A maker of workshop handling equipment sells to fabricators, foundries and machine shops. These customers move heavy work between bays on a short floor track and now wait for the overhead crane. They need a flat, self-propelled rail transfer cart, driven by one person on foot who stays clear of the load. It is built to order, about 60 a year, and a customer expects spare parts for many years.

The whole deck must be free, and long work may hang over one end. The cart makes ten return trips an hour over two shifts, indoors, among dust and swarf. It must warn people while it moves. An emergency stop must cut every drive and brake the cart. Without power it must hold itself, yet be free to be pulled clear.

The track is level, of 1,435 mm gauge between the inner rail faces. Its end stops are posts 1,790 mm apart, 175 mm above the rail, with 1.2 m of free floor beyond them. A 380 V three-phase 16 A floor socket stands at one end. Live conductors may not lie open.

The maker has a 3 m laser, press brakes, saws, machining centres, a small lathe (300 mm between centres), welding and paint. Foundries, forges, moulders, gear cutters and drive suppliers deliver within weeks.

| Target | Value |
|---|---|
| Payload, spread evenly | 5,000 kg |
| Free deck | at least 3.2 x 2.4 m |
| Deck above rail | at most 550 mm |
| Travel | 25 m |
| Speed | 20 to 30 m/min |
| Stop, loaded | within 300 mm |
| Length over all | at most 5.0 m |
| Own mass (3.2 t crane) | at most 3,200 kg |
| Control cabinet | IP54 |
| Cost to build | at most €9,000 |

**Design reasoning**

I start with the mass, because everything rolls on it. I allow 2,800 kg for the cart, so 7,800 kg moves. Four wheels carry 7,800 x 9.81 / 4 = 19 kN each. If the load's centre sits right over one rail, the two wheels there carry 3,200 kg each, or 31 kN. I size the running gear for that.

**Power without giving up deck**

A battery is the first idea. Ten return trips an hour make 8 km over two shifts. At about 1.15 kN of friction that is 2.6 kWh, so with losses and reserve the battery must hold some 5 kWh. It also needs a charger, and replacing within the cart's life. The socket is already there and the cost aim is tight, so I take a trailing cable on a reel. Conductor rails along the floor would be live in the open.

The reel cannot go under the deck. With its cable guide it is about 650 mm long, and the bays between the cross members are 525. So reel and control cabinet hang beyond one end. The reel passes between the end stops and the cabinet stands outboard of one. The cart is 4,530 mm long, and work may overhang the other end.

**A deck that a 3.2 t crane can lift**

The deck is 3,600 x 2,750 in 10 mm S235 plate: three pieces that fit the laser, butt-welded and ground flush. A 16 mm plate could do without the six stringers under it. But it adds 9.9 m² x 6 mm x 7.85 = 466 kg and saves only 41, which makes 3,225 kg and misses the limit. So the plate stays thin, on cross members and stringers.

Two box girders, 110 wide and 360 deep, run between bulkheads. Their closed section resists the twist from the deck, which reaches 385 mm past them on outrigger ribs. Bending hardly troubles them: 38 kN over 3.6 m on a 2.3 m wheelbase gives about 4.8 kN m, and 6 MPa. They are deeper than strength asks, and mass could come out here later.

All of this is laser-cut plate and sawn section, welded. At 60 a year no press tool would pay, and an odd order needs only a new cutting file. Buffers sit at the height and spacing of the end stops. Four bent S355 eyes take the slings, each leg backed by a gusset against side pull.

**Wheels that can be set true on a welded frame**

A through axle would need a long lathe and would tie two wheels together for service. I give each wheel its own short axle, at most 290 mm long, between two housings. Each unit is built on the bench and bolted up under pads, so the load presses the feet home. Welded frames are never flat, so shims bring the four wheels into one plane. Once a wheel is square and to gauge, its feet are reamed and dowelled. Spherical roller bearings accept the slope that remains.

The wheels are 300 on the tread, cast in 42CrMo4, with the rim hardened and ground. The housings are cast in ductile iron. With 240 wheels and 480 housings a year, patterns are worth having. Sweeper blades clear the rail ahead of the wheels.

**One motor for two wheels**

To start, I need:
- rolling and flange friction at 1.5%: 1.15 kN
- the cable's pull: 0.12 kN
- 0.42 m/s in 2 s: 7,800 x 0.21 = 1.64 kN

That is 2.9 kN. A 1.5 kW motor gives 10.1 N m. Through 53:1 at 90% this is 480 N m on the axle, or 3.2 kN at the tread. A worm reducer at 70% would give 2.5 kN and fall short at rated torque, and it would resist being pulled when dead. So I buy a helical-bevel reducer with a hollow shaft, rated 820 N m. The inverter's 150% limit puts 720 through it, and the brake 650. At 1,420 rpm the cart runs 25 m/min.

The two driven wheels carry half the mass, 38 kN. At a grip of 0.12 they hold 4.6 kN. One length of bought keyed shafting runs through the reducer, and a gear coupling at each end takes up misalignment to the wheel axle.

The 11 N m spring brake gives 11 x 53 / 0.9 = 650 N m, or 4.3 kN. That slows 7,800 kg at 0.55 m/s² and stops it in 0.16 m, about 0.2 m with the brake's delay. That holds for an even load. With 5 t of overhanging work centred over the idle axle, the driven wheels keep 1,400 kg and 1.65 kN of grip, and the stop grows to about 0.45 m with the delay. The idle wheels then need a brake, or the overhang a limit, still to be worked out. The motor brake's release lever lies out of reach under the deck, so a Bowden cable leads to a T handle in the rear skirt. The handle does not lock: the brake is free only while somebody pulls, so the cart cannot be left unbraked.

**Keeping 25 m of cable in one layer**

The 13 mm cable winds at a radius of 174 mm, 1.09 m a turn, so 23 turns make 25 m. The drum holds 25.5 turns at a pitch of 13.3, which take 340 of its 360 mm. Several layers would make a narrower drum but need a self-reversing guide screw. One layer needs only a plain screw of 40 mm lead, chained 15 to 45 teeth from the drum.

The reel drive always pulls inward through a hysteresis coupling. With 20 N m at the drum it pulls 20 / 0.174 = 115 N, and it slips when the cart draws cable out. It can wind at 32 rpm where the cart needs 23. Four rollers in a bow turn the cable down to the floor.

The guide's pinion sits in a slip hub set to 3 N m. Its chain then pulls no more than 3 / 0.0305 = 98 N, and the guide meets its stops with about 1.1 kN. That bends the 10 mm cheek behind them to 1,100 x 62 / 950 = 72 MPa across its bearing's holes, which does no damage. Before the far stop, a dog on the guide opens a cable end switch. The cable enters the barrel and passes through a hollow spindle to an enclosed four-ring collector, whose hood comes off outward with the drum in place.

**Control and wiring**

The operator has a radio control, with a wired pendant as back-up. Stop buttons, the receiver's stop relay, the phase relay, the reel breaker's contact and the cable end switch feed one safety relay. It drops both contactors and the brake's supply. So the cart runs only while the reel is fed. Limit switches block travel at each end, photoelectric sensors look ahead and astern, and each end has a sounder with beacon. The front beacon hangs behind the closed skirt and shows only from one side and on the floor, so that skirt needs a window for it. Electric cables pass the frame's inner plates in steel conduits with soft bushes. The cabinet is folded 2 mm sheet with a hollow door seal and a filter fan.

**Building and servicing it**

The frame is welded with the deck upside down, then painted. Wheel units and drive are bolted to the underside, and the brake's cable is led in. Then the cart is turned over for the reel, guide and cabinet. In service a wheel unit comes down off its dowels after four bolts, with the coupling undone first on a driven one. The pillow block's top eye helps to lift the drum.

**Check against the brief**

- Payload 5,000 kg, spread evenly: shown for the girders only, at 6 MPa; deck, cross plates, axles and welds have to be worked out, fatigue included, and a proof load is still to be done.
- Free deck: met, 3,600 x 2,750 mm against 3,200 x 2,400.
- Deck height: met, 480 mm above the rail, with 550 allowed.
- Travel: met, 25 m with 2.5 turns left on the drum.
- Speed: met, 25 m/min, between 20 and 30.
- Trips: met, ten return trips take 20 minutes of the hour.
- Loaded stop: about 0.2 m by calculation against 0.3, to be tested; missed with work centred over the idle axle.
- Length: met, 4,530 mm of 5,000, not counting the trailing cable. The reel end reaches about 0.8 m past the end stops, within the free floor.
- Own mass: 2,800 kg is an estimate, to be weighed.
- Cabinet IP54: to be tested. Seal, fan and controls are chosen for it.
- Spare parts: bearings, seals and chains are standard sizes; how long the reducer, reel drive and collector stay on sale must be asked of their makers.
- Cost: not costed; parts and hours have to be priced against the €9,000. Cable instead of battery, cut and sawn steel without press tools, and catalogue drives serve it; the two scanners work against it.

Some weak spots remain. The deck overhangs the rails, so 5 t centred more than about 1,100 mm off the middle tips the cart; the load's centre must stay between the rails. Four feet under the side beams catch the cart on the floor before it goes over. Each is a length of 100 x 50 tube with a sole, welded under the end of a bulkhead, 30 mm above the floor and some 600 mm outside the rail. With 5 t centred right on the deck's edge, the two on that side carry (5,000 x 650 - 2,800 x 725) / 600 = 2,030 kg, or 20 kN. Even on one foot that bends the bulkhead to only 87 MPa, at its conduit hole, but the blow of the fall comes on top, so a tipping test must be passed before release. The brief does not say how high the rails stand; I take the floor outside them as 20 mm below their top, with a deeper groove inside them for the flanges, and the buyer must confirm both before the tubes are cut. The floor under the feet must stay clear. They cannot hold the cart on the track: the far flanges, 20 mm deep, lift clear once a foot sinks 20 x 600 / 1,450 = 8 mm, too small a gap for a shop floor, so a caught cart must be unloaded and set back on its rails. The model that follows lacks the front beacon's window and the idle wheels' brake or overhang limit named above, and the switch, the guard's tongue and the scanners named below; all five hold up its release. Nothing senses a slack cable, and a wheel could cut it live: a switch at the cable guide must then stop travel but let the reel wind. How its feeler tells a slack cable from a taut one, and how its lead follows the guide, has to be worked out. At the guide chain 98 N can still hurt a finger, so a plate behind it and a guard of 2 mm sheet, held by two bolts, close it in but for one gap. Where the drum's shaft drops into the plate's slot, 14 mm stay open between the guard's top edge and the pillow block, and a fingertip can reach the chain on its pinion. A tongue on that edge, 36 mm wide and 10 mm long, must leave only 4 mm. After the slip hub has slipped, somebody must take this guard off and set the guide to the last turn again. The obstacle sensors see only a narrow strip in the middle, so the cart can hit somebody beside it. A safety laser scanner at each end must watch the full width and stop the cart in time, also ahead of overhanging work; how it sees past the cable, and past end stops that would halt the cart short of its 25 m, has to be worked out, and the pair adds cost. A longer track needs another cable guide.

design.py (build123d, millimetres) builds the pieces and their assembly, and ends with product, the parts list, where each made piece names the folder of its shop programs. Its other words: bodies: what moves as one, the first standing still; joins: how the copies of a body hold; joints: a tree, each at 0 in the pose drawn; stops: copies that meet at the end of a range; couples: gears, screws, belts and cables; followers: pushed along until they touch; rolls: how it runs on the floor; cables: drawn only; order: each copy with the way it comes from, and how far; show: about six seconds of the product at work; along: threaded on before the wire is fixed; carries: the load of its use; yearly: how many are made in a year; spec: the ratings, loads, sizes and flows of such a product; drives: what moves each axis; tools: tool points with their payload; tolerances: datums, sizes and fits that matter, by piece. Part 1 of 5:

FILE: design.py
"""Rail transfer cart, 5 t: a welded flat deck on four flanged wheels, fed through a cable reel."""
import math
from collections import defaultdict

from build123d import *


PAYLOAD_KG = 5000
PLATE, FIT_UP = 10, 1  # all plate of the frame, and the gap where a plate passes a flange

# Deck and the beams round it. The cart stands on its wheel flanges; heights are from the floor.
DECK_L, DECK_W, DECK_Z = 3600, 2750, 500
DECK_PLATES = 3  # butt-welded and ground flush; each fits the laser's table
OVERHANG = 8
UNDER = DECK_Z - PLATE
FRAME_X, FRAME_Y = DECK_L / 2 - OVERHANG, DECK_W / 2 - OVERHANG
BEAM_H, BEAM_B, BEAM_T = 100, 50, 6
BEAM_Z = UNDER - BEAM_H
SKIRT_Z, SKIRT_R = 122, 110
WINDOW_W, WINDOW_H = 30, 60
BUFFER_D, BUFFER_L, BUFFER_Y, BUFFER_Z, BUFFER_STUD, BUFFER_STUD_L = 100, 70, 895, 195, 16, 35
EYE_BAR, EYE_R, EYE_X, EYE_Z = 25, 44, 750, 315
EYE_GUSSET_Z, EYE_GUSSET_W, EYE_GUSSET_TOE = 350, 50, 20  # a gusset behind each leg takes the side pull of a sling
TIP_GAP, TIP_SOLE_L = 30, 150  # feet under the side beams catch a tipping cart on the floor

# Underframe
GIRDER_Y, GIRDER_W, GIRDER_Z, GIRDER_LIP = 990, 110, 130, 10  # outer face, width, underside, the flange's overhang
GIRDER_IN = GIRDER_Y - GIRDER_W
BULKHEAD_X, SWEEPER_OUT, SWEEPER_IN, SWEEPER_Z = 1330, 1010, 660, 70
BULKHEAD_Z, RIB_Z = 190, 240  # lower edges between and outside the girders
BLADE_W, BLADE_H, BLADE_GAP, BLADE_BOLTS, BLADE_BOLT_UP, BLADE_SET = 120, 110, 10, 70, 80, 16  # a sweeper blade, its gap over the rail, and its slots
CROSS_X = [-600, 0, 600]
CROSS_H, CROSS_B, CROSS_T = 200, 75, 10
STRINGER_Y, STRINGER_H = (-440, 0, 440), 150
BAY = 360  # length of the wheel bay
CROSS_PLATE_X = BULKHEAD_X - BAY
ARCH_W, ARCH_Z, ARCH_R = 280, 330, 40  # lets the reducer through
NOSE_Z, NOSE_OFF = 150, 45  # webs either side of each buffer
VENT_D, VENT_Z = 40, 310
TUBE_B, TUBE_T, TUBE_R, TUBE_CAP_T = 50, 5, 8, 3  # all rectangular tube
PAD_T, SHIM_T, HOUSING_SHIM, REDUCER_SHIM_W = 28, 2, (256, 32), 36
CONDUIT_D, CONDUIT_T, CONDUIT_HOLE, CONDUIT_PAST = 28, 3, 28.4, 30
LONG_CONDUIT_Y, LONG_CONDUIT_Z = 1225, 450
CROSS_CONDUIT_X, CROSS_CONDUIT_Z, CROSS_CONDUIT_IN, CROSS_CONDUIT_L = 1520, 400, 320, 650
MOTOR_CONDUIT_Y = 220
REEL_CONDUIT_D, REEL_CONDUIT_Y, REEL_CONDUIT_L, REEL_CONDUIT_Z = 40, 480, 560, 350

# Wheels for 1435 mm standard gauge
GAUGE, SIDE_PLAY, WHEELBASE = 1435, 10, 2300
TREAD_D, FLANGE_D, WHEEL_W, FLANGE_T, FLANK_DROP, WHEEL_EDGE, ROOT_R = 300, 340, 90, 20, 2, 3, 3
HUB_D, RIM_D, WEB_T, WEB_TAPER, WEB_R = 125, 245, 22, 3, 8
WEB_HOLES, WEB_HOLE_D, WEB_PCD = 6, 9, 185  # they hold the wheel down on the mill
AXLE_Z = FLANGE_D / 2
WHEEL_Y = (GAUGE - SIDE_PLAY) / 2 - FLANGE_T + WHEEL_W / 2
LEAD_IN = 1

# One short axle a wheel, as the lathe takes 300 between centres
WHEEL_SEAT, WHEEL_PRESS, COLLAR_D, COLLAR_W = 75, 0.09, 85, 6
SEAL_SEAT, BEARING_SEAT, STUB_SEAL_SEAT, SHAFT_D = 70, 60, 50, 40
AXLE_END, STUB_START, STUB_L = 105, 122, 63  # from the wheel's middle
CLIP_T, CLIP_GROOVE, CLIP_SLOT = 2, 57, 2.15  # DIN 471 60 x 2
WHEEL_KEY, OUTPUT_KEY, SHAFT_KEY, REEL_KEY, SCREW_KEY = (20, 12, 70, 7.5), (12, 8, 180, 5), (12, 8, 56, 5), (8, 7, 25, 4), (6, 6, 25, 3.5)  # DIN 6885 A: width, height, length, depth in the shaft
KEY_CLEAR = 0.4

# Housings for spherical roller bearings 22212
BEARING_OD, BEARING_W, BEARING_ABUT = 110, 28, 100
HOUSING_AT, HOUSING_W, HOUSING_D, HOUSING_H = 56, 48, 160, 90  # its face from the wheel's middle; H from the axis to the sole
FOOT_L, FOOT_T, FOOT_BOLTS, FOOT_HOLE, SPOT_D, SPOT_DEEP, NECK_R = 296, 26, 206, 17.5, 38, 2, 6
DOWEL_D, DOWEL_L, FOOT_DOWELS = 10, 45, 272  # each foot is reamed and dowelled to its pad once the wheel is set square and to gauge, within 0.5 in 1000
DOWEL_M6, DOWEL_HOLE = 10.01, 9.98  # tight in the pad, and a push fit in the foot
LIP_T, LIP_D, SEAL_OD, SEAL_W, RELIEF = 2, 76, 90, 10, 2
BEARING_AT = LIP_T + SEAL_W + RELIEF
COVER_D, COVER_T, COVER_PCD, COVER_BOLTS, COVER_RECESS, COVER_FLOAT, SPIGOT_PLAY, COVER_THREAD = 156, 10, 134, 4, 4, 0.4, 0.1, 18
SPIGOT_L = HOUSING_W - BEARING_AT - BEARING_W - COVER_FLOAT
STUB_SEAL_OD, STUB_SEAL_W, COVER_BOSS_D, COVER_LIP_D = 72, 8, 90, 54
NIPPLE_SPOT, NIPPLE_THREAD = 16, 8
PAD_UP = HOUSING_H + SHIM_T

# Travel drive: IEC 90L B5 brake motor on a hollow-shaft helical-bevel reducer
MOTOR_RPM, MOTOR_NM, EFFICIENCY = 1420, 10.1, 0.9
REDUCER_NM, BRAKE_NM, OVERLOAD = 820, 11, 1.5  # the brake puts 650 N m through the reducer, and the inverter at its current limit 720
STAGES = [72 / 14, 42 / 13, 51 / 16]  # final helical, bevel, first helical: 53 to 1
RATIO = math.prod(STAGES)
CASE_BACK, CASE_FRONT, CASE_LOW, CASE_HIGH, CASE_W, CASE_WALL = 90, 180, 88, 140, 124, 8
REDUCER_FEET_X, REDUCER_FEET_Y, REDUCER_FOOT_T = (-75, 95), 80, 22
REDUCER_PAD_UP = CASE_HIGH + SHIM_T
OUTPUT_D, OUTPUT_L, LAY_X, LAY_Z, MOTOR_X, MOTOR_Z = 56, 180, 50, 70, 270, 20
MOTOR_FLANGE, MOTOR_FLANGE_T, MOTOR_SPIGOT, MOTOR_PCD, MOTOR_SHAFT, MOTOR_SHAFT_L, ADAPTER_T = 200, 11, 130, 165, 24, 50, 14
MOTOR_D, MOTOR_FRONT, MOTOR_BACK, MOTOR_L, BOX_W, BOX_OUT, BOX_AT = 174, 44, 213, 335, 98, 134, 105
BRAKE_D, BRAKE_L, BRAKE_SHAFT, RELEASE_AT, RELEASE_OUT = 128, 48, 20, 32, 190
YOKE_D, YOKE_T, YOKE_W, YOKE_PIN, YOKE_PIN_IN = 134, 5, 12, 6, 6  # the release lever's yoke, and how far its pins reach into the coil
# A Bowden cable works the release lever from a T handle at the rear skirt's far corner. The brake is free only while the handle is pulled, with about 90 N
PULL_Y, PULL_Z, PULL_STROKE, PULL_TAIL, PULL_OUT, PULL_ROD, PULL_GRIP = 1320, 320, 24, 55, 55, 8, (18, 90)
WIRE_D, SHEATH_D, SHEATH_R, SHEATH_Z, SHEATH_HOLE, SHEATH_SOCKET = 2, 6, 100, 215, 12, 10
ADJUSTER_L, ADJUSTER_HEAD, ADJUSTER_OUT = 50, 16, 20  # the sheath's end in the cross plate, which sets the lever's free play
COUPLING_D, COUPLING_T, COUPLING_PCD, COUPLING_BOLTS, COUPLING_GAP, COUPLING_HUB, COUPLING_GRUB = 135, 8, 114, 6, 2, 60, 56
COUPLING_Y = WHEEL_Y - STUB_START - STUB_L - COUPLING_GAP
SHAFT_COLLAR_D, SHAFT_COLLAR_W = 60, 18
SHAFT_END = COUPLING_Y - COUPLING_GAP  # one shaft runs through the reducer, from coupling to coupling
SHAFT_KEY_AT = SHAFT_END - STUB_L / 2
KEY_BACK = SHAFT_D / 2 - SHAFT_KEY[3] + SHAFT_KEY[1]

# Cable reel
DRUM_X, DRUM_Y, DRUM_W, DRUM_D, BARREL_D, BARREL_T = -2200, -132, 360, 400, 335, 3
CABLE_D, CABLE_TURNS, PAY_OUT_TURNS = 13, 25.5, 23  # 25 m of travel, with 2.5 turns left on the drum
COIL_R = (BARREL_D + CABLE_D) / 2
OVERRUN_TURNS, END_TURNS = 0.25, 0.5  # 270 mm past each limit switch, where the loaded cart brakes in 190; then the cable end switch trips, 550 mm before the guide's stop
ENTRY_AT, ENTRY_ANGLE = 8, 54  # the first turn lies at the far flange, where a notch with dressed edges lets it into the barrel
DRUM_MOUTH, WEB_Y, HAND_HOLE, HAND_HOLE_AT, WEB_GLAND_AT, WEB_GLAND_ANGLE = 300, -55, 100, 100, 134, -84  # the far end is a recess for bearing and collector
DRUM_SHAFT_D, DRUM_HUB_D, DRUM_HUB_L, DRUM_SPIGOT, DRUM_END_D, DRUM_SHAFT_L, WELD_PLAY = 30, 55, 40, 40, 20, 165, 0.4
SPINDLE_BORE, SPINDLE_HUB_L, SPINDLE_L = 18.5, 12, 135  # the hollow far journal takes the cable to the slip rings
UPRIGHT_Y, UPRIGHT_D, UPRIGHT_HOLE, BEARER_W, BEARER_T, BEARER_DOWN, BEARER_BOLTS = -30, 160, 45, 80, 20, 80, 44  # the bracket that reaches into the recess
# The collector rides on the spindle, on a bearing of its own; its hood comes off outward with the drum in place
COLLECTOR_Y, COLLECTOR_D, COLLECTOR_L, BASE_AT, BASE_T, HOOD_T, HOOD_SEAL_T, LOBE_AT, TORQUE_PIN_AT = 18, 130, 120, 14, 28, 3, 1.5, 84, 4
LOBE_R, MOUTH_GAP, MOUTH_GUARD_T, MOUTH_COVER_T = 18, 5, 5, 3  # a fixed guard and its cover close the drum's mouth round the collector, but for a gap that no finger passes
MOUTH_GUARD_DOWN, MOUTH_LAP, MOUTH_BOLTS, MOUTH_SLOT = 25, 40, 200, 110
RINGS, RING_D, RING_W, RING_PITCH, RING_HUB_D, RINGS_AT, BRUSH_POSTS = 4, 64, 10, 16, 50, 47, 104
ARM_Y, ARM_Z, ARM_H, ARM_L = (-420, 108), 365, 100, 830  # near and far arm, and their top
GUSSET_L, PEDESTAL_H, PEDESTAL_L, PEDESTAL_THREAD = 300, 100, 170, 26
UCP_H, UCP_L, UCP_BOLTS, UCP_FOOT, UCP_TOP = 42.9, 165, 121, 17, 48  # pillow block UCP206, with an eye bolt on its top
SPINDLE_POST_L = 90
# Oval flange units: length, width, bolts apart, hole, flange, hub, bearing's middle, bore, seat, inner ring's length, its short end, its outside
UCFL204 = (113, 60, 90, 12, 12, 25.5, 15, 20, 47, 31, 12.7, 28.2)
UCFL206 = (148, 80, 117, 16, 14, 31, 18, 30, 62, 38.1, 15.9, 39.7)
DRUM_Z = ARM_Z + PEDESTAL_H + UCP_H
DRUM_NEAR, DRUM_FAR = DRUM_Y - DRUM_W / 2 - PLATE, DRUM_Y + DRUM_W / 2 + PLATE

# Roller chains 08B-1: teeth on the drum, teeth on the other shaft, links, angle of the line of centres
CHAIN_PITCH, CHAIN_ROLLER, CHAIN_PIN, TOOTH_W, SPROCKET_L = 12.7, 8.51, 4.45, 7.2, 28
DRIVE_CHAIN, GUIDE_CHAIN = (21, 15, 68, -19), (15, 45, 88, 192)  # each has a guard
TAKE_UP = 8  # slots under the reel drive and the level-wind set the chains' slack
DRIVE_CHAIN_Y, GUIDE_CHAIN_Y = DRUM_NEAR - DRUM_HUB_L - TOOTH_W / 2, -466
# The guide pinion is clamped in a slip hub, set to four times what the level-wind needs. So its chain pulls with 100 N at most, and the guide meets its stops with 1.1 kN
SLIP_NM, SLIP_D, SLIP_SEAT, SLIP_L, SLIP_COLLAR, SLIP_NUT_L, LINING_T = 3, 45, 35, 35, 10, 11.5, 2.5
SLIP_BACK = TOOTH_W / 2 + LINING_T + SLIP_COLLAR
DRUM_STEP = DRUM_NEAR - GUIDE_CHAIN_Y - SLIP_BACK
DRUM_KEYS = [(REEL_KEY, DRUM_SHAFT_D, DRUM_HUB_L + SPROCKET_L / 2 + 1), (SCREW_KEY, DRUM_END_D, DRUM_STEP + SLIP_L / 2)]


def chain_centres(n1, n2, links, angle):
    """How far apart a chain of so many links holds its sprockets."""
    r1, r2 = (CHAIN_PITCH / 2 / math.sin(math.pi / n) for n in (n1, n2))
    c = links * CHAIN_PITCH / 2
    for _ in range(20):
        a = math.asin((r1 - r2) / c)
        c = (links - n1 * (0.5 + a / math.pi) - n2 * (0.5 - a / math.pi)) * CHAIN_PITCH / 2 / math.cos(a)
    return c


def chain_end(chain):
    return DRUM_X + chain_centres(*chain) * math.cos(math.radians(chain[3])), DRUM_Z + chain_centres(*chain) * math.sin(math.radians(chain[3]))


# Reel drive
REEL_DRIVE_X, REEL_DRIVE_Z = chain_end(DRIVE_CHAIN)
REEL_DRIVE_Y, REEL_DRIVE_SPIGOT, REEL_DRIVE_PCD, REEL_DRIVE_L, REEL_BRACKET_R, REEL_BRACKET_SLOT = -335, 70, 105, 400, 75, 36
REEL_DRIVE_NM, REEL_DRIVE_RPM, REEL_DRIVE_SHAFT, CHAIN_EFFICIENCY = 15, 45, 25, 0.95
REEL_RATIO = DRIVE_CHAIN[0] / DRIVE_CHAIN[1]
GUARD_UP, GUARD_BACK, GUARD_END, GUARD_W, GUARD_FOOT, GUARD_BOLTS = 58, 60, -1806, 44, 28, (-2060, -1860)  # over the chain's line of centres, and on the near arm
GUARD_REAR, GUARD_WIDE_L, GUARD_GAP = 190, 315, 4  # a wall closes its rear end; this and the top reach across to the drum's flange
GUIDE_GUARD, GUIDE_GUARD_AT = (514, 234, 76), (147, 7)  # the guide chain's guard: width, height, depth from the arm, and its middle from the screw
GUIDE_GUARD_FOOT, GUIDE_GUARD_BOLTS = (400, 36), (360, 20)  # length or distance apart, and how far below the guard

# Level-wind. It lays one layer, so its screw has one thread and need not reverse
SCREW_X, SCREW_Z = chain_end(GUIDE_CHAIN)
SCREW_D, SCREW_LEAD, SCREW_JOURNAL, SCREW_ENDS, SCREW_FLOAT = 25, 40, 20, (-515, 150), 2
NUT_OD, NUT_FLANGE, NUT_BOLTS, NUT_THREAD = 38, (64, 44, 8), 50, 12
LAY_PITCH = SCREW_LEAD * GUIDE_CHAIN[0] / GUIDE_CHAIN[1]
COIL_Y = DRUM_FAR - PLATE - ENTRY_AT
GUIDE_Y, REEL_TURNS = COIL_Y - CABLE_TURNS * LAY_PITCH, (-OVERRUN_TURNS, PAY_OUT_TURNS + OVERRUN_TURNS + END_TURNS)  # the guide stands at the last turn
GUIDE_RANGE = [turns * LAY_PITCH for turns in REEL_TURNS]
ROD_D, ROD_UP, ROD_THREAD, BUSH_OD, BUSH_PRESS, BUSH_L = 20, 62, 18, 26, 0.04, 25
ROD_L = ARM_Y[1] - ARM_Y[0] - PLATE
CHEEK_W, CHEEK_TOP_R, CHEEK_HOLE = 130, 24, 35
BLOCK_W, BLOCK_T, BLOCK_LOW, BLOCK_HIGH, HEAD_BOLTS = 65, 50, 26, 84, 44
HEAD_W, HEAD_BACK, HEAD_OUT, ROLLER_X, ROLLER_Y, ROLLER_D, ROLLER_L, ROLLER_PIN, ROLLER_PLAY, END_PLAY = 72, 37, 72, 55, 21, 25, 100, 12, 0.2, 0.5
# A bow of four rollers behind the head turns the cable down at 6.5 diameters' radius, and a fifth keeps it on them; places are from the head's top
BOW_AT, BOW_R, BOW_ANGLES, KEEPER_AT = (12, -24), 72, (105, 130, 155, 180), (20, 95)
CROSS_ROLLERS = [(BOW_AT[0] + BOW_R * math.cos(math.radians(a)), BOW_AT[1] + BOW_R * math.sin(math.radians(a))) for a in BOW_ANGLES] + [KEEPER_AT]
CROSS_ROLLER_L, CROSS_PLAY, CROSS_PIN_L, SIDE_PLATE_T, SIDE_PLATE_HOLE, BRACKET_R = 34, 1, 40, 5, 12.5, 14  # the rollers' end play takes the scatter of the welded plates
BOW_CABLE_R = BOW_R + (ROLLER_D + CABLE_D) / 2
ANCHOR_X, PLUG_X, PLUG_Z = -2930, -3000, 30  # the cable runs taut to the floor and ends in its plug
STOP_D, STOP_W, SPACER_D, SPACER_T = 32, 14, 30, 4.5  # collars DIN 705, each backed by a tube against its cheek
# The cable end switch stands on the tie. A slotted dog on the guide block presses its roller, and sets the trip by 490 mm of track each way
END_SWITCH, END_SWITCH_BOLTS, END_SWITCH_TOP, END_SWITCH_GLAND = (31, 60, 30), 22, 8, 18  # EN 50047 form C; heights are from its holes
PLUNGER_AT, PLUNGER_TOP, PLUNGER_D, PLUNGER_ROLLER, PLUNGER_TRIP, PLUNGER_STROKE = 12.5, 40, 9, (11, 5), 2, 6
DOG_L, DOG_LOW, DOG_UP, DOG_BOLTS, DOG_SET, DOG_RAMP, DOG_ANGLE, DOG_PRESS = 68, 46, 34, 26, 12, 14, 30, 4
DOG_SLOPE = math.radians(DOG_ANGLE)
TRIP_AT = DOG_L / 2 - DOG_RAMP + PLUNGER_ROLLER[0] / 2 * math.tan(DOG_SLOPE / 2) + (DOG_PRESS - PLUNGER_TRIP) / math.tan(DOG_SLOPE)  # the roller, from the dog's middle, as the contact opens
END_SWITCH_Y, END_SWITCH_Z = GUIDE_Y + (PAY_OUT_TURNS + OVERRUN_TURNS) * LAY_PITCH + TRIP_AT, SCREW_Z - DOG_LOW + DOG_PRESS - PLUNGER_TOP

# Cabinet and its stand
CAB_X, CAB_Y, CAB_Z = -2094, 1140, 625  # middle, back, underside
CAB_W, CAB_H, CAB_D, SHEET, BEND_R, CAB_LIP = 550, 700, 214, 2, 2, 25
CAB_BOLTS, WELD_NUT_L, CAB_PLAY, POST_HOLE = (500, 640), 24, 4, 11  # the case stands clear of each post's side and root
GASKET_T, GASKET_SQUEEZE, GASKET_W, GASKET_WALL, DOOR_GAP, DOOR_RIM, DOOR_OPEN = 8, 2.5, 10, 1, 2, 25, 150
GASKET_IN, DOOR_STOP_T, DOOR_STOP_FOOT, DOOR_STOP_FACE, DOOR_STOP_TIP = 9, 5, (55, 150), (55, 95), 12
DOOR_FACE = CAB_D + GASKET_T - GASKET_SQUEEZE + SHEET
HINGE_X, HINGE_Y, HINGE_PIN, KNUCKLE_L = CAB_W / 2 + 11, 230, 6, 30
LOCK_X, LOCK_L, LOCK_SQUARE, TONGUE_T, TONGUE_W, TONGUE_RAMP, LOCK_NIB, LOCK_RANGE = -230, 16, 9, 4, 22, 9, 4, (0, 90)
PANEL_HOLE, BUTTON_Y, BUTTON_X = 22.3, 120, (-160, -90, -20, 50)  # 22 mm controls: selector, stop, reset, lamp
PANEL_NOTCH, PANEL_LUG, LOCK_FLATS, LOCK_BODY_FLATS = (3.2, 24.1), (2.8, 23.7), 20.1, 19.8  # the notch of IEC 60947-5-1 keeps each control from turning, and four flats the lock
CONTACT_BLOCK, SELECTOR_BLOCK, SWITCH_BODY = (30, 40, 46), (30, 40, 62), (45, 45, 56)  # the selector's five contacts stand in two tiers
MAIN_SWITCH_AT = (200, 120)  # on the hinge side: height, depth
AERIAL_AT, AERIAL_STUD = (-270, 110), 12  # on the same side: the receiver's aerial lies outside the steel
VENT_AT, VENT, VENT_CUT, VENT_SCREWS, VENT_T, MAT, FAN_L = ((-110, -220), (-110, 250)), 120, 92, 104, 14, (84, 8), 32  # filter fan and exit filter in the door
GLAND_D, GLAND_HOLE, GLAND_X = 20, 20.4, [-184 + 40 * k for k in range(9)]
GLAND_CABLES = {"supply": 12, "reel drive": 10, "end switch": 7, "sensor": 7, "control": 10, "motor": 12, "limit switch": 7, "alarm": 7, "pendant": 10}
SKIRT_GLAND_Z = {"control": 300, "motor": 255, "limit switch": 210}
BACKPLATE_W, BACKPLATE_H, BACKPLATE_T, STANDOFF_L, STANDOFFS, CLINCH_HOLE = 460, 600, 2.5, 20, (420, 560), 6.4
RAIL_L, RAIL_Y, RAIL_SCREWS, RAIL_H = 420, (190, -190), 350, 7.5  # EN 60715 top-hat rail
INVERTER_AT, INVERTER, RECEIVER_AT, RECEIVER, EAR = (-130, -20), (110, 160, 135), (60, -20), (90, 130, 60), 10
HOLDER_W, HOLDER_D, HOLDER_H, HOLDER_LIP, HOLDER_AT = 70, 66, 200, 45, (-230, 120)
STRAP_W, STRAP_D, STRAP_H, STRAP_UP = 86, HOLDER_D, 30, 62  # makes a pocket of the holder, under the lowest button
BOARD_TIE, DOOR_TIE, TIE_H, BOND_AT = (153, -250), (214, -150), 10, (CAB_X, 1290)
ANGLE_B, ANGLE_T, POST_TOP, STAND_D = 50, 5, 1330, 180
STAND_X, STAND_Y, STAND_ARM_L = CAB_W / 2 + CAB_PLAY + ANGLE_T, CAB_Y - ANGLE_T, 605
SHELF_L, SHELF_EDGE, SHELF_EAR, SHELF_GAP, SHELF_SLOT = 615, 12, (290, 95), 2, (410, 60)
ALARM_X, ALARM_Y, ALARM_BOLTS, EAR_T = -1935, 1082, 236, 8
ALARM_PAD, ALARM_PAD_AT, FRONT_ALARM_AT, JUNCTION_AT, JUNCTION_BOLTS = (290, 280), (1570, 1165), (1655, 1165), (1480, 1225), 130
LIMIT_Y, LIMIT_Z, LIMIT_BOLTS, LEVER_OUT = 985, 190, 100, 35  # the lever swings outboard of the sweeper
SENSOR_IN, SENSOR_BOLTS, REAR_SENSOR_Y = 32, 60, 35

# Fasteners. DIN 6921 flange bolts: pitch, across flats, head, flange, flange's edge
FLANGE_HEADS = {6: (1, 10, 6.6, 14.2, 1.1), 8: (1.25, 13, 8.1, 18, 1.2), 10: (1.5, 15, 9.2, 22.3, 1.5), 12: (1.75, 16, 11.5, 26.6, 1.8), 16: (2, 21, 14.4, 35, 2.4)}
CLEAR = {4: 4.5, 5: 5.5, 6: 6.6, 8: 9, 10: 11, 12: 13.5, 16: 17.5}
PITCH = {4: 0.7, 5: 0.8, **{d: head[0] for d, head in FLANGE_HEADS.items()}}
RUN_OUT = 3  # pitches of drilled hole under a blind thread

UP, DOWN = (Align.CENTER, Align.CENTER, Align.MIN), (Align.CENTER, Align.CENTER, Align.MAX)
X, Y, Z = Vector(1, 0, 0), Vector(0, 1, 0), Vector(0, 0, 1)


def spot(origin, z, x):
    return Location(Plane(origin, x_dir=x, z_dir=z))


def half_section(*corners):
    """Corners (radius, z) of a round piece."""
    with BuildSketch(Plane.XZ) as sketch:
        Polygon(*corners, align=None)
    return sketch.sketch


def channel(h, b, t):
    with BuildSketch() as sketch:
        Rectangle(h, b, align=(Align.CENTER, Align.MIN))
        with Locations((0, t)):
            Rectangle(h - 2 * t, b, align=(Align.CENTER, Align.MIN), mode=Mode.SUBTRACT)
    return sketch.sketch


def box_tube(h):
    with BuildSketch() as sketch:
        RectangleRounded(h, TUBE_B, TUBE_R)
        RectangleRounded(h - 2 * TUBE_T, TUBE_B - 2 * TUBE_T, TUBE_R - TUBE_T, mode=Mode.SUBTRACT)
    return sketch.sketch


def angle_bar():
    with BuildSketch() as sketch:
        Polygon((0, 0), (ANGLE_B, 0), (ANGLE_B, ANGLE_T), (ANGLE_T, ANGLE_T), (ANGLE_T, ANGLE_B), (0, ANGLE_B), align=None)
    return sketch.sketch


def ring(d, bore):
    with BuildSketch() as sketch:
        Circle(d / 2)
        Circle(bore / 2, mode=Mode.SUBTRACT)
    return sketch.sketch


def keyway(key, shaft_d, at):
    """The floor of a keyway on the +x side of a shaft."""
    with BuildSketch(Plane.YZ.offset(shaft_d / 2 - key[3])) as sketch:
        with Locations((0, at)):
            SlotOverall(key[2], key[0], rotation=90)
    return sketch.sketch


def key_top(key, shaft_d):
    """The floor of the hub's keyway, from the axis."""
    return shaft_d / 2 - key[3] + key[1] + KEY_CLEAR


def blind_tap(d, thread):
    """Half the section of a blind tapped hole that goes down from z = 0."""
    core, deep = (d - PITCH[d]) / 2, thread + RUN_OUT * PITCH[d]
    return [(0, 0), (d / 2, 0), (d / 2, -thread), (core, -thread), (core, -deep), (0, -deep - 0.6 * core)]


def tapped_hole(d, thread):
    with BuildPart() as hole:
        revolve(half_section(*blind_tap(d, thread)), axis=Axis.Z)
    return hole.part


def beam_tongue(web):
    """Corners of a plate's end that reaches into an edge beam, from below; web is the beam's outer face."""
    toe, floor, low, high = web - BEAM_B - FIT_UP, web - BEAM_T, BEAM_Z + BEAM_T + FIT_UP, UNDER - BEAM_T - FIT_UP
    return [(toe, BEAM_Z - FIT_UP), (toe, low), (floor, low), (floor, high), (toe, high), (toe, UNDER)]


def both_sides(corners):
    return corners + [(-u, v) for u, v in reversed(corners)]


# ---------------------------------------------------------------- Frame

def make_deck_plate():
    with BuildPart() as plate:
        with BuildSketch():
            Rectangle(DECK_L / DECK_PLATES, DECK_W)
        extrude(amount=PLATE)
    return plate.part


def mitred_beam(half):
    with BuildPart() as beam:
        extrude(channel(BEAM_H, BEAM_B, BEAM_T), amount=half, both=True)
        for end in (1, -1):
            split(bisect_by=Plane((0, 0, end * half), z_dir=(0, -1, -end)))
    return beam.part


def make_side_beam():
    return mitred_beam(FRAME_X)


SENSOR_HOLES = [(BEAM_H / 2, SENSOR_IN, side * SENSOR_BOLTS / 2) for side in (1, -1)]


def make_end_beam():
    with BuildPart() as beam:
        add(mitred_beam(FRAME_Y))
        with Locations(*[spot(at, X, Y) for at in SENSOR_HOLES]):
            Hole(6 / 2, BEAM_T)
    return beam.part


def skirt():
    with BuildSketch() as outline:
        with Locations((0, SKIRT_Z)):
            Rectangle(2 * FRAME_Y, BEAM_Z - SKIRT_Z, align=(Align.CENTER, Align.MIN))
        fillet(outline.vertices().group_by(Axis.Y)[0], SKIRT_R)
        with Locations((BUFFER_Y, BUFFER_Z), (-BUFFER_Y, BUFFER_Z)):
            Circle(CLEAR[BUFFER_STUD] / 2, mode=Mode.SUBTRACT)
    return outline.sketch


def make_front_skirt():
    with BuildPart() as plate:
        extrude(skirt(), amount=PLATE)
        with Locations((0, BEAM_Z - WINDOW_H / 2, 0)):
            Box(WINDOW_W, WINDOW_H, PLATE, align=UP, mode=Mode.SUBTRACT)
    return plate.part


SKIRT_HOLES = [(-LONG_CONDUIT_Y, z) for z in SKIRT_GLAND_Z.values()] + [(-PULL_Y, PULL_Z)]


def make_rear_skirt():
    with BuildPart() as plate:
        extrude(skirt(), amount=PLATE)
        with Locations(*SKIRT_HOLES):
            Hole(GLAND_D / 2)
    return plate.part


def make_girder_web():
    with BuildPart() as plate:
        with BuildSketch():
            Rectangle(2 * BULKHEAD_X, UNDER - GIRDER_Z - PLATE, align=(Align.CENTER, Align.MIN))
        extrude(amount=PLATE)
    return plate.part


def make_girder_bottom_flange():
    with BuildPart() as plate:
        with BuildSketch():
            Rectangle(2 * BULKHEAD_X, GIRDER_W + 2 * GIRDER_LIP)
        extrude(amount=PLATE)
    return plate.part


def make_girder_top_flange():
    with BuildPart() as plate:
        with BuildSketch():
            Rectangle(2 * BULKHEAD_X, GIRDER_W - 2 * PLATE)
        extrude(amount=PLATE)
    return plate.part


def make_girder_diaphragm():
    with BuildPart() as plate:
        with BuildSketch():
            Rectangle(GIRDER_W - 2 * PLATE, UNDER - GIRDER_Z - 2 * PLATE)
            Circle(VENT_D / 2, mode=Mode.SUBTRACT)
        extrude(amount=PLATE)
    return plate.part


def make_cross_member():
    with BuildPart() as beam:
        extrude(channel(CROSS_H, CROSS_B, CROSS_T), amount=GIRDER_IN, both=True)
    return beam.part


def make_deck_stringer():
    """From the deck's underside at a cross member's back; it is notched round that member's flange."""
    long, notch = CROSS_X[1] - CROSS_X[0], (CROSS_B + FIT_UP, -CROSS_T - FIT_UP)
    with BuildPart() as plate:
        with BuildSketch():
            Polygon((CROSS_T, -STRINGER_H), (long, -STRINGER_H), (long, 0), (notch[0], 0), notch, (CROSS_T, notch[1]), align=None)
        extrude(amount=PLATE)
    return plate.part


def make_cross_plate():
    with BuildPart() as plate:
        with BuildSketch() as outline:
            Polygon(*both_sides([(ARCH_W / 2, ARCH_Z), (ARCH_W / 2, BULKHEAD_Z), (GIRDER_IN, BULKHEAD_Z), (GIRDER_IN, UNDER)]), align=None)
            fillet(outline.vertices().filter_by_position(Axis.Y, ARCH_Z - 1, ARCH_Z + 1), ARCH_R)
            with Locations((-MOTOR_CONDUIT_Y, CROSS_CONDUIT_Z)):
                Circle(CONDUIT_HOLE / 2, mode=Mode.SUBTRACT)
            with Locations((RELEASE_OUT, SHEATH_Z)):
                Circle(CLEAR[8] / 2, mode=Mode.SUBTRACT)
        extrude(amount=PLATE)
    return plate.part


LIMIT_HOLES = [(-LIMIT_Y, LIMIT_Z + side * LIMIT_BOLTS / 2) for side in (1, -1)]
BLADE_Z = AXLE_Z - TREAD_D / 2 + BLADE_GAP
BLADE_HOLES = [(side * WHEEL_Y + off * BLADE_BOLTS / 2, BLADE_Z + BLADE_BOLT_UP) for side in (1, -1) for off in (1, -1)]


def make_bulkhead():
    """Closes the girders, reaches out to the side beams, and carries the sweeper blades ahead of the wheels."""
    sweeper = [(SWEEPER_IN - BULKHEAD_Z + SWEEPER_Z, BULKHEAD_Z), (SWEEPER_IN, SWEEPER_Z), (SWEEPER_OUT, SWEEPER_Z), (SWEEPER_OUT, RIB_Z)]
    with BuildPart() as plate:
        with BuildSketch():
            Polygon(*both_sides([*sweeper, *beam_tongue(FRAME_Y)]), align=None)
            with Locations((LONG_CONDUIT_Y, LONG_CONDUIT_Z), (-LONG_CONDUIT_Y, LONG_CONDUIT_Z), (-MOTOR_CONDUIT_Y, CROSS_CONDUIT_Z)):
                Circle(CONDUIT_HOLE / 2, mode=Mode.SUBTRACT)
            with Locations(*[(side * (GIRDER_Y - GIRDER_W / 2), VENT_Z) for side in (1, -1)]):
                Circle(VENT_D / 2, mode=Mode.SUBTRACT)
            with Locations((RELEASE_OUT, SHEATH_Z)):
                Circle(SHEATH_HOLE / 2, mode=Mode.SUBTRACT)
        extrude(amount=PLATE)
        with Locations(*LIMIT_HOLES):
            Hole(6 / 2)
        with Locations(*BLADE_HOLES):
            Hole(12 / 2)
    return plate.part


def make_sweeper_blade():
    with BuildPart() as plate:
        with BuildSketch():
            RectangleRounded(BLADE_W, BLADE_H, PLATE / 2, align=(Align.CENTER, Align.MIN))
            with Locations((0, BLADE_BOLT_UP)):
                with GridLocations(BLADE_BOLTS, 0, 2, 1):
                    SlotCenterToCenter(BLADE_SET, CLEAR[12], rotation=90, mode=Mode.SUBTRACT)
        extrude(amount=PLATE)
    return plate.part


def make_outrigger_rib():
    with BuildPart() as plate:
        with BuildSketch():
            Polygon((GIRDER_Y, UNDER), (GIRDER_Y, RIB_Z), *beam_tongue(FRAME_Y), align=None)
            with Locations((LONG_CONDUIT_Y, LONG_CONDUIT_Z)):
                Circle(CONDUIT_HOLE / 2, mode=Mode.SUBTRACT)
        extrude(amount=PLATE)
    return plate.part


def make_nose_web():
    root, tip = BULKHEAD_X + PLATE, FRAME_X - PLATE
    with BuildPart() as plate:
        with BuildSketch():
            Polygon((root, UNDER), (root, NOSE_Z), (tip, NOSE_Z), (tip, BEAM_Z - FIT_UP), *beam_tongue(FRAME_X), align=None)
            with Locations((CROSS_CONDUIT_X, CROSS_CONDUIT_Z)):
                Circle(CONDUIT_HOLE / 2, mode=Mode.SUBTRACT)
            with Locations((CROSS_CONDUIT_X, PULL_Z)):
                Circle(SHEATH_HOLE / 2, mode=Mode.SUBTRACT)
        extrude(amount=PLATE)
    return plate.part


WHEEL_BEAM_H, REDUCER_BEAM_H = (UNDER - AXLE_Z - up - PAD_T for up in (PAD_UP, REDUCER_PAD_UP))
BEARING_PAD_HOLES = [(PAD_T / 2, 0, side * FOOT_BOLTS / 2) for side in (1, -1)]
BEARING_PAD_DOWELS = [(PAD_T / 2, 0, side * FOOT_DOWELS / 2) for side in (1, -1)]
REDUCER_PAD_HOLES = [(PAD_T / 2, 0, x) for x in REDUCER_FEET_X]


def make_wheel_beam():
    with BuildPart() as beam:
        extrude(box_tube(WHEEL_BEAM_H), amount=BAY / 2, both=True)
    return beam.part


def make_reducer_beam():
    with BuildPart() as beam:
        extrude(box_tube(REDUCER_BEAM_H), amount=BAY / 2, both=True)
    return beam.part


def pad(holes, thread):
    with BuildPart() as bar:
        Box(PAD_T, TUBE_B, BAY)
        with Locations(*[spot(at, X, Y) for at in holes]):
            Hole(thread / 2)
    return bar.part


def make_bearing_pad():
    with BuildPart() as bar:
        add(pad(BEARING_PAD_HOLES, 16))
        with Locations(*[spot(at, X, Y) for at in BEARING_PAD_DOWELS]):
            Hole(DOWEL_HOLE / 2)
    return bar.part


def make_dowel():
    r = DOWEL_M6 / 2
    with BuildPart() as pin:
        revolve(half_section((0, -DOWEL_L), (r - 0.5, -DOWEL_L), (r, 2 - DOWEL_L), (r, -0.5), (r - 0.5, 0), (0, 0)), axis=Axis.Z)
        Hole(6 / 2, 12)  # for the puller
    return pin.part


def make_reducer_pad():
    return pad(REDUCER_PAD_HOLES, 12)


def shim(long, wide, apart, bolt):
    """Its slots are open to one side, so that it slides in past slackened bolts."""
    with BuildPart() as sheet:
        with BuildSketch():
            Rectangle(long, wide)
            with Locations((0, wide / 2)):
                with GridLocations(apart, 0, 2, 1):
                    SlotCenterToCenter(wide, CLEAR[bolt], rotation=90, mode=Mode.SUBTRACT)
        extrude(amount=SHIM_T)
    return sheet.part


def make_housing_shim():
    return shim(*HOUSING_SHIM, FOOT_BOLTS, 16)


def make_reducer_shim():
    apart = REDUCER_FEET_X[1] - REDUCER_FEET_X[0]
    return shim(apart + REDUCER_SHIM_W, REDUCER_SHIM_W, apart, 12)


EYE_LEG = UNDER - EYE_Z - EYE_BAR / 2 - EYE_R


def make_lifting_eye():
    with BuildPart() as eye:
        with BuildLine(Plane.XZ):
            Line((-EYE_R, 0), (-EYE_R, -EYE_LEG))
            ThreePointArc((-EYE_R, -EYE_LEG), (0, -EYE_LEG - EYE_R), (EYE_R, -EYE_LEG))
            Line((EYE_R, -EYE_LEG), (EYE_R, 0))
        with BuildSketch(Plane((-EYE_R, 0, 0))):
            Circle(EYE_BAR / 2)
        sweep()
    return eye.part


def make_eye_gusset():
    """Hangs from the deck; its long edge is welded to a leg of an eye, down into the bend."""
    high = UNDER - EYE_GUSSET_Z
    with BuildPart() as plate:
        with BuildSketch():
            Polygon((0, 0), (0, -high), (EYE_GUSSET_TOE, -high), (EYE_GUSSET_W, -EYE_GUSSET_TOE), (EYE_GUSSET_W, 0), align=None)
        extrude(amount=PLATE)
    return plate.part


def make_tip_post():
    with BuildPart() as post:
        extrude(box_tube(BEAM_H), amount=BEAM_Z - TIP_GAP - PLATE)
    return post.part


def make_tip_sole():
    with BuildPart() as plate:
        with BuildSketch():
            Rectangle(TIP_SOLE_L, TUBE_B)
        extrude(amount=PLATE)
    return plate.part


LONG_CONDUIT_L, MOTOR_CONDUIT_L = 2 * (BULKHEAD_X + PLATE + CONDUIT_PAST), BAY + 2 * (PLATE + CONDUIT_PAST)


def conduit(d, length):
    with BuildPart() as tube:
        extrude(ring(d, d - 2 * CONDUIT_T), amount=length)
    return tube.part


def make_long_conduit():
    return conduit(CONDUIT_D, LONG_CONDUIT_L)


def make_cross_conduit():
    return conduit(CONDUIT_D, CROSS_CONDUIT_L)


def make_motor_conduit():
    return conduit(CONDUIT_D, MOTOR_CONDUIT_L)


def make_reel_conduit():
    return conduit(REEL_CONDUIT_D, REEL_CONDUIT_L)


def make_conduit_bush(d, bore):
    """A soft sleeve in a tube's end, which keeps the cables off its edge."""
    grip, inside = 0.51 * bore, bore / 2 - 2
    with BuildPart() as bush:
        revolve(half_section((inside, -12), (grip - 1, -12), (grip, -10), (grip, 0), (d / 2, 0), (d / 2, 3), (inside + 1, 3), (inside, 2)), axis=Axis.Z)
    return bush.part


ALARM_PAD_HOLES = [(at[0] - ALARM_PAD_AT[0], at[1] - ALARM_PAD_AT[1] + side * apart / 2) for at, apart in ((FRONT_ALARM_AT, ALARM_BOLTS), (JUNCTION_AT, JUNCTION_BOLTS)) for side in (1, -1)]


def make_alarm_pad():
    with BuildPart() as plate:
        with BuildSketch():
            RectangleRounded(*ALARM_PAD, PLATE)
        extrude(amount=PLATE)
        with Locations(*ALARM_PAD_HOLES):
            Hole(6 / 2)
    return plate.part


def make_buffer():
    rib, groove, r = BUFFER_L * 0.24, BUFFER_L * 0.14, BUFFER_D / 2
    with BuildPart() as buffer:
        with BuildSketch(Plane.XZ) as section:
            Rectangle(r, BUFFER_L, align=Align.MIN)
            with Locations((r, rib + groove / 2), (r, BUFFER_L - rib - groove / 2)):
                SlotOverall(2 * groove, groove, mode=Mode.SUBTRACT)
            fillet(section.vertices().group_by(Axis.X)[-1], 4)
        revolve(axis=Axis.Z)
        Cylinder(BUFFER_STUD / 2, BUFFER_STUD_L, align=DOWN)
    return buffer.part


# ---------------------------------------------------------------- Running gear

def wheel_recess(face, floor):
    """Half the section of the recess between hub and rim, from a face of the wheel to the web."""
    with BuildSketch(Plane.XZ) as sketch:
        Polygon((HUB_D / 2, face), (HUB_D / 2 + WEB_TAPER, floor), (RIM_D / 2 - WEB_TAPER, floor), (RIM_D / 2, face), align=None)
        fillet(sketch.vertices().filter_by_position(Axis.Y, floor - 1, floor + 1), WEB_R)
    return sketch.sketch


def make_wheel():
    bore, tread, tip, flank = WHEEL_SEAT / 2, TREAD_D / 2, FLANGE_D / 2, FLANGE_T - FLANK_DROP
    with BuildPart() as wheel:
        with BuildSketch(Plane.XZ) as section:
            Polygon((bore, LEAD_IN), (bore + LEAD_IN, 0), (tip, 0), (tip, flank - WHEEL_EDGE), (tip - WHEEL_EDGE, flank), (tread, FLANGE_T),
                    (tread, WHEEL_W - WHEEL_EDGE), (tread - WHEEL_EDGE, WHEEL_W), (bore + LEAD_IN, WHEEL_W), (bore, WHEEL_W - LEAD_IN), align=None)
            fillet(section.vertices().sort_by_distance((tread, FLANGE_T))[0], ROOT_R)
        revolve(axis=Axis.Z)
        revolve(wheel_recess(0, (WHEEL_W - WEB_T) / 2), axis=Axis.Z, mode=Mode.SUBTRACT)
        revolve(wheel_recess(WHEEL_W, (WHEEL_W + WEB_T) / 2), axis=Axis.Z, mode=Mode.SUBTRACT)
        with PolarLocations(WEB_PCD / 2, WEB_HOLES):
            Hole(WEB_HOLE_D / 2)
        Box(key_top(WHEEL_KEY, WHEEL_SEAT), WHEEL_KEY[0], WHEEL_W, align=(Align.MIN, Align.CENTER, Align.MIN), mode=Mode.SUBTRACT)
    return wheel.part


BEARING_START = HOUSING_AT + BEARING_AT
CLIP_AT = BEARING_START + BEARING_W
# Steps of an axle, from each end to the collar: diameter, and where the step ends
OUTBOARD_STEPS = [(BEARING_SEAT, BEARING_START), (SEAL_SEAT, WHEEL_W / 2), (WHEEL_SEAT + WHEEL_PRESS, -WHEEL_W / 2)]
IDLE_STEPS = [(BEARING_SEAT, -BEARING_START), (SEAL_SEAT, -WHEEL_W / 2 - COLLAR_W)]
DRIVEN_STEPS = [(SHAFT_D, -STUB_START), (STUB_SEAL_SEAT, -AXLE_END), *IDLE_STEPS]
DRIVEN_END, STUB_KEY_AT = -STUB_START - STUB_L, -STUB_START - STUB_L / 2


def stepped(end, steps):
    """Corners (radius, z) along rising steps of a shaft, each with its lead-in."""
    corners = []
    for d, to in steps:
        corners += [(d / 2 - LEAD_IN, end), (d / 2, end + math.copysign(LEAD_IN, to - end)), (d / 2, to)]
        end = to
    return corners


def axle(end, steps):
    collar = [(COLLAR_D / 2, -WHEEL_W / 2), (COLLAR_D / 2, -WHEEL_W / 2 - COLLAR_W)]
    with BuildPart() as shaft:
        revolve(half_section((0, AXLE_END), *stepped(AXLE_END, OUTBOARD_STEPS), *collar, *stepped(end, steps)[::-1], (0, end)), axis=Axis.Z)
        for low in (CLIP_AT, -CLIP_AT - CLIP_SLOT):
            extrude(Plane.XY.offset(low) * ring(SEAL_SEAT, CLIP_GROOVE), amount=CLIP_SLOT, mode=Mode.SUBTRACT)
        extrude(keyway(WHEEL_KEY, WHEEL_SEAT, 0), amount=WHEEL_KEY[1], mode=Mode.SUBTRACT)
    return shaft.part


def make_idle_axle():
    return axle(-AXLE_END, IDLE_STEPS)


def make_driven_axle():
    with BuildPart() as shaft:
        add(axle(DRIVEN_END, DRIVEN_STEPS))
        extrude(keyway(SHAFT_KEY, SHAFT_D, STUB_KEY_AT), amount=SHAFT_KEY[1], mode=Mode.SUBTRACT)
    return shaft.part


def housing_outline(sole=HOUSING_H):
    with BuildSketch() as outline:
        Circle(HOUSING_D / 2)
        Rectangle(HOUSING_D, sole, align=(Align.CENTER, Align.MIN))
        with Locations((0, HOUSING_H - FOOT_T)):
            Rectangle(FOOT_L, sole - HOUSING_H + FOOT_T, align=(Align.CENTER, Align.MIN))
        fillet(outline.vertices().filter_by_position(Axis.Y, HOUSING_H - FOOT_T - 1, HOUSING_H - FOOT_T + 1), NECK_R / 2)
    return outline.sketch


NIPPLE_AT = (0, SPOT_DEEP - HOUSING_D / 2, BEARING_AT + BEARING_W / 2)
FOOT_SEATS = [(side * FOOT_BOLTS / 2, HOUSING_H - FOOT_T + SPOT_DEEP, HOUSING_W / 2) for side in (1, -1)]
FOOT_DOWEL_AT = [(side * FOOT_DOWELS / 2, HOUSING_H - FOOT_T, HOUSING_W / 2) for side in (1, -1)]


def make_bearing_housing():
    bores = [(LIP_D / 2, 0), (LIP_D / 2, LIP_T), (SEAL_OD / 2, LIP_T), (SEAL_OD / 2, LIP_T + SEAL_W), (BEARING_ABUT / 2, LIP_T + SEAL_W), (BEARING_ABUT / 2, BEARING_AT),
             (BEARING_OD / 2, BEARING_AT), (BEARING_OD / 2, HOUSING_W - LEAD_IN), (BEARING_OD / 2 + LEAD_IN, HOUSING_W)]
    with BuildPart() as housing:
        extrude(housing_outline(), amount=HOUSING_W)
        revolve(half_section((0, 0), *bores, (0, HOUSING_W)), axis=Axis.Z, mode=Mode.SUBTRACT)
        with Locations((0, 0, HOUSING_W)):
            with PolarLocations(COVER_PCD / 2, COVER_BOLTS, 45):
                add(tapped_hole(8, COVER_THREAD), mode=Mode.SUBTRACT)
        with Locations(*[spot(at, -Y, X) for at in FOOT_SEATS]):
            Cylinder(SPOT_D / 2, FOOT_T, align=UP, mode=Mode.SUBTRACT)
            Cylinder(FOOT_HOLE / 2, FOOT_T, align=DOWN, mode=Mode.SUBTRACT)
        with Locations(*[spot(at, -Y, X) for at in FOOT_DOWEL_AT]):
            Hole(DOWEL_D / 2, FOOT_T)
        with Locations(spot(NIPPLE_AT, -Y, X)):  # grease goes to the groove round the bearing
            Cylinder(NIPPLE_SPOT / 2, SPOT_DEEP, align=UP, mode=Mode.SUBTRACT)
            Cylinder(6 / 2, NIPPLE_THREAD, align=DOWN, mode=Mode.SUBTRACT)
            Cylinder((6 - PITCH[6]) / 2, HOUSING_D / 4, align=DOWN, mode=Mode.SUBTRACT)
    return housing.part


SPIGOT_D = BEARING_OD - SPIGOT_PLAY
COVER_BOSS_H = COVER_RECESS + STUB_SEAL_W + LIP_T

def cover(middle):
    rim = [(BEARING_ABUT / 2, COVER_RECESS), (BEARING_ABUT / 2, -SPIGOT_L), (SPIGOT_D / 2 - LEAD_IN, -SPIGOT_L), (SPIGOT_D / 2, LEAD_IN - SPIGOT_L), (SPIGOT_D / 2, 0),
           (COVER_D / 2, 0), (COVER_D / 2, COVER_T - LEAD_IN), (COVER_D / 2 - LEAD_IN, COVER_T)]
    with BuildPart() as lid:
        revolve(half_section(*rim, *middle), axis=Axis.Z)
        with PolarLocations(COVER_PCD / 2, COVER_BOLTS, 45):
            Hole(CLEAR[8] / 2)
    return lid.part


def make_blind_cover():
    return cover([(0, COVER_T), (0, COVER_RECESS)])


def make_seal_cover():
    floor = COVER_RECESS + STUB_SEAL_W
    return cover([(COVER_BOSS_D / 2, COVER_T), (COVER_BOSS_D / 2, COVER_BOSS_H), (COVER_LIP_D / 2, COVER_BOSS_H), (COVER_LIP_D / 2, floor), (STUB_SEAL_OD / 2, floor),
                  (STUB_SEAL_OD / 2, COVER_RECESS + LEAD_IN), (STUB_SEAL_OD / 2 + LEAD_IN, COVER_RECESS)])


def make_drive_shaft():
    """Keyed shafting, cut to length. Two collars keep the output key in the reducer, and a set screw bears on each coupling's key."""
    with BuildPart() as shaft:
        Cylinder(SHAFT_D / 2, 2 * SHAFT_END)
        chamfer(shaft.edges().filter_by(GeomType.CIRCLE), LEAD_IN)
        with Locations((SHAFT_D / 2 - SHAFT_KEY[3], 0, 0)):
            Box(SHAFT_KEY[1], SHAFT_KEY[0], 2 * SHAFT_END, align=(Align.MIN, Align.CENTER, Align.CENTER), mode=Mode.SUBTRACT)
    return shaft.part


def make_bearing_inner_ring():
    # with the envelope of its two rows of rollers
    r, w = BEARING_SEAT / 2, BEARING_W
    with BuildPart() as inner:
        revolve(half_section((r, 1.5), (r + 1.5, 0), (36.5, 0), (36.5, 2), (48.45, 2), (48.45, 13), (40, 13), (40, w - 13), (48.45, w - 13), (48.45, w - 2), (36.5, w - 2), (36.5, w), (r + 1.5, w), (r, w - 1.5)), axis=Axis.Z)
    return inner.part


def make_bearing_outer_ring():
    with BuildPart() as outer:
        extrude(ring(BEARING_OD, 97), amount=BEARING_W)
        chamfer(outer.edges().filter_by(GeomType.CIRCLE).group_by(SortBy.RADIUS)[-1], 1.5)
    return outer.part


def make_shaft_seal(d, od, w):
    r, h = d / 2, (od - d) / 2
    case = [(0.93, 0), (1, 0.1), (1, 0.9), (0.93, 1), (0.76, 1), (0.72, 0.95), (0.72, 0.28)]
    lip = [(0.3, 0.28), (0.25, 0.42), (0.4, 0.6), (0.36, 0.88), (0.23, 0.95), (0, 0.72), (0.2, 0.28), (0.22, 0)]
    with BuildPart() as seal:
        revolve(half_section(*[(r + a * h, b * w) for a, b in case], *[(r + a * w, b * w) for a, b in lip]), axis=Axis.Z)
    return seal.part


def make_circlip():
    r = CLIP_GROOVE / 2
    with BuildPart() as clip:
        with BuildSketch():
            with Locations((0, 1.2)):
                Circle(r + 4.6)
            with Locations((0, -r)):
                Rectangle(16.3, 14)
            Circle(r, mode=Mode.SUBTRACT)
            Rectangle(6.3, 2 * r, align=(Align.CENTER, Align.MAX), mode=Mode.SUBTRACT)
            with Locations((5.6, -r - 4.4), (-5.6, -r - 4.4)):
                Circle(1.25, mode=Mode.SUBTRACT)
        extrude(amount=CLIP_T)
    return clip.part


def make_key(key):
    with BuildPart() as bar:
        with BuildSketch():
            SlotOverall(key[2], key[0])
        extrude(amount=key[1])
    return bar.part


def make_grease_nipple():
    """Its head points along +y, away from the wheel, so that a gun goes on level."""
    with BuildPart() as nipple:
        revolve(half_section((0, 0), (0, -5.5), (2.4, -5.5), (3, -4.9), (3, 0)), axis=Axis.Z)
        with BuildSketch():
            RegularPolygon(4.5, 6, major_radius=False)
        extrude(amount=16)
        with Locations(spot((0, 0, 11.5), Y, X)):
            Cylinder(2.45, 10, align=UP)
            with Locations((0, 0, 11)):
                Sphere(3.25)
    return nipple.part


def make_coupling_half():
    """Crowned hub in its flanged sleeve; the flange's face is z = 0."""
    r, end = SHAFT_D / 2, COUPLING_GAP + STUB_L
    with BuildPart() as half:
        revolve(half_section((r + 1, COUPLING_GAP), (32, COUPLING_GAP), (32, 0), (COUPLING_D / 2, 0), (COUPLING_D / 2, COUPLING_T), (43, COUPLING_T), (43, 44), (38, 50), (COUPLING_HUB / 2, 50), (COUPLING_HUB / 2, end), (r + 1, end), (r, end - 1), (r, COUPLING_GAP + 1)), axis=Axis.Z)
        Box(key_top(SHAFT_KEY, SHAFT_D), SHAFT_KEY[0], end, align=(Align.MIN, Align.CENTER, Align.MIN), mode=Mode.SUBTRACT)
        with PolarLocations(COUPLING_PCD / 2, COUPLING_BOLTS):
            Hole(CLEAR[8] / 2)
        with Locations(spot((0, 0, COUPLING_GRUB), Y, X), spot((0, 0, COUPLING_GRUB), X, Y)):
            Cylinder(6 / 2, COUPLING_HUB, align=UP, mode=Mode.SUBTRACT)
    return half.part


# The reducer lies as in the cart, about the axle's middle. Its gears are their pitch bodies, and its bearings and seals plain bores
OUTPUT_AXIS, LAY_AXIS = spot((0, 0, 0), Y, X), spot((LAY_X, 0, LAY_Z), Y, X)
BEVEL_AXIS, INPUT_AXIS = spot((0, 0, LAY_Z), X, Y), spot((0, 0, MOTOR_Z), X, Y)
JOURNAL_D, RUNNING = 20, 0.1


def make_reducer_case():
    long, high, middle = CASE_BACK + CASE_FRONT, CASE_LOW + CASE_HIGH, ((CASE_FRONT - CASE_BACK) / 2, 0, (CASE_HIGH - CASE_LOW) / 2)
    with BuildPart() as case:
        with Locations(middle):
            Box(long, CASE_W, high)
        fillet(case.edges().filter_by(Axis.Y).group_by(Axis.Z)[0], 30)
        with Locations((sum(REDUCER_FEET_X) / 2, 0, CASE_HIGH)):
            Box(REDUCER_FEET_X[1] - REDUCER_FEET_X[0] + 36, 2 * REDUCER_FEET_Y + 36, REDUCER_FOOT_T, align=DOWN)
        with Locations(OUTPUT_AXIS):
            Cylinder(52, OUTPUT_L - 12)
        with Locations(LAY_AXIS):
            Cylinder(24, CASE_W + 6)
        with Locations(INPUT_AXIS * Pos(0, 0, MOTOR_X)):
            Cylinder(54, MOTOR_X - CASE_FRONT, align=DOWN)
            Cylinder(MOTOR_FLANGE / 2, ADAPTER_T, align=DOWN)
            Cylinder(MOTOR_SPIGOT / 2, 4.5, align=DOWN, mode=Mode.SUBTRACT)
            Cylinder(23, 62, align=DOWN, mode=Mode.SUBTRACT)
            with PolarLocations(MOTOR_PCD / 2, 4, 45):
                Hole(CLEAR[10] / 2, ADAPTER_T)
        with BuildSketch(Plane.XZ):
            with Locations((middle[0], middle[2])):
                RectangleRounded(long - 2 * CASE_WALL, high - 2 * CASE_WALL, 22)
        extrude(amount=CASE_W / 2 - CASE_WALL, both=True, mode=Mode.SUBTRACT)
        with Locations((130, 0, CASE_HIGH)):  # the wall that carries the bevel pinion
            Box(24, CASE_W, 96, align=DOWN)
        with Locations((-CASE_BACK, 0, middle[2])):  # inspection window
            Box(3 * CASE_WALL, 76, 110, mode=Mode.SUBTRACT)
        with Locations(OUTPUT_AXIS):
            Cylinder((OUTPUT_D + RUNNING) / 2, OUTPUT_L, mode=Mode.SUBTRACT)
        with Locations(LAY_AXIS):
            Cylinder((JOURNAL_D + RUNNING) / 2, CASE_W + 1, mode=Mode.SUBTRACT)
        with Locations(BEVEL_AXIS * Pos(0, 0, 110)):
            Cylinder((JOURNAL_D + RUNNING) / 2, CASE_FRONT - 112, align=UP, mode=Mode.SUBTRACT)
        with Locations(INPUT_AXIS * Pos(0, 0, MOTOR_X)):
            Cylinder((JOURNAL_D + RUNNING) / 2, 110, align=DOWN, mode=Mode.SUBTRACT)
        with Locations(*[(x, side * REDUCER_FEET_Y, CASE_HIGH) for x in REDUCER_FEET_X for side in (1, -1)]):
            Hole(CLEAR[12] / 2, REDUCER_FOOT_T)
    return case.part


def make_reducer_cover():
    with BuildPart() as lid:
        with BuildSketch():
            RectangleRounded(112, 144, 10)
        extrude(amount=4)
        with BuildSketch(Plane.XY.offset(4)):
            with GridLocations(94, 62, 2, 3):
                RegularPolygon(5, 6, major_radius=False)
        extrude(amount=4)
    return lid.part


def make_reducer_output():
    r, end = OUTPUT_D / 2, OUTPUT_L / 2
    with BuildPart() as shaft:
        revolve(half_section((SHAFT_D / 2 + 1, -end), (r, -end), (r, -53.8), (36, -53.8), (36, -48), (71.9, -48), (71.9, -14), (36, -14), (36, 0), (r, 0), (r, end), (SHAFT_D / 2 + 1, end), (SHAFT_D / 2, end - 1), (SHAFT_D / 2, 1 - end)), axis=Axis.Z)
        Box(key_top(SHAFT_KEY, SHAFT_D), SHAFT_KEY[0], OUTPUT_L, align=(Align.MIN, Align.CENTER, Align.CENTER), mode=Mode.SUBTRACT)
    return shaft.part


def make_reducer_lay_shaft():
    r, end = JOURNAL_D / 2, CASE_W / 2
    with BuildPart() as shaft:
        revolve(half_section((0, -end), (r, -end), (r, -53.8), (13.9, -53.8), (13.9, 22), (38, 22), (38, 12.2), (55, 17.4), (55, 32), (18, 32), (18, 53.8), (r, 53.8), (r, end), (0, end)), axis=Axis.Z)
    return shaft.part
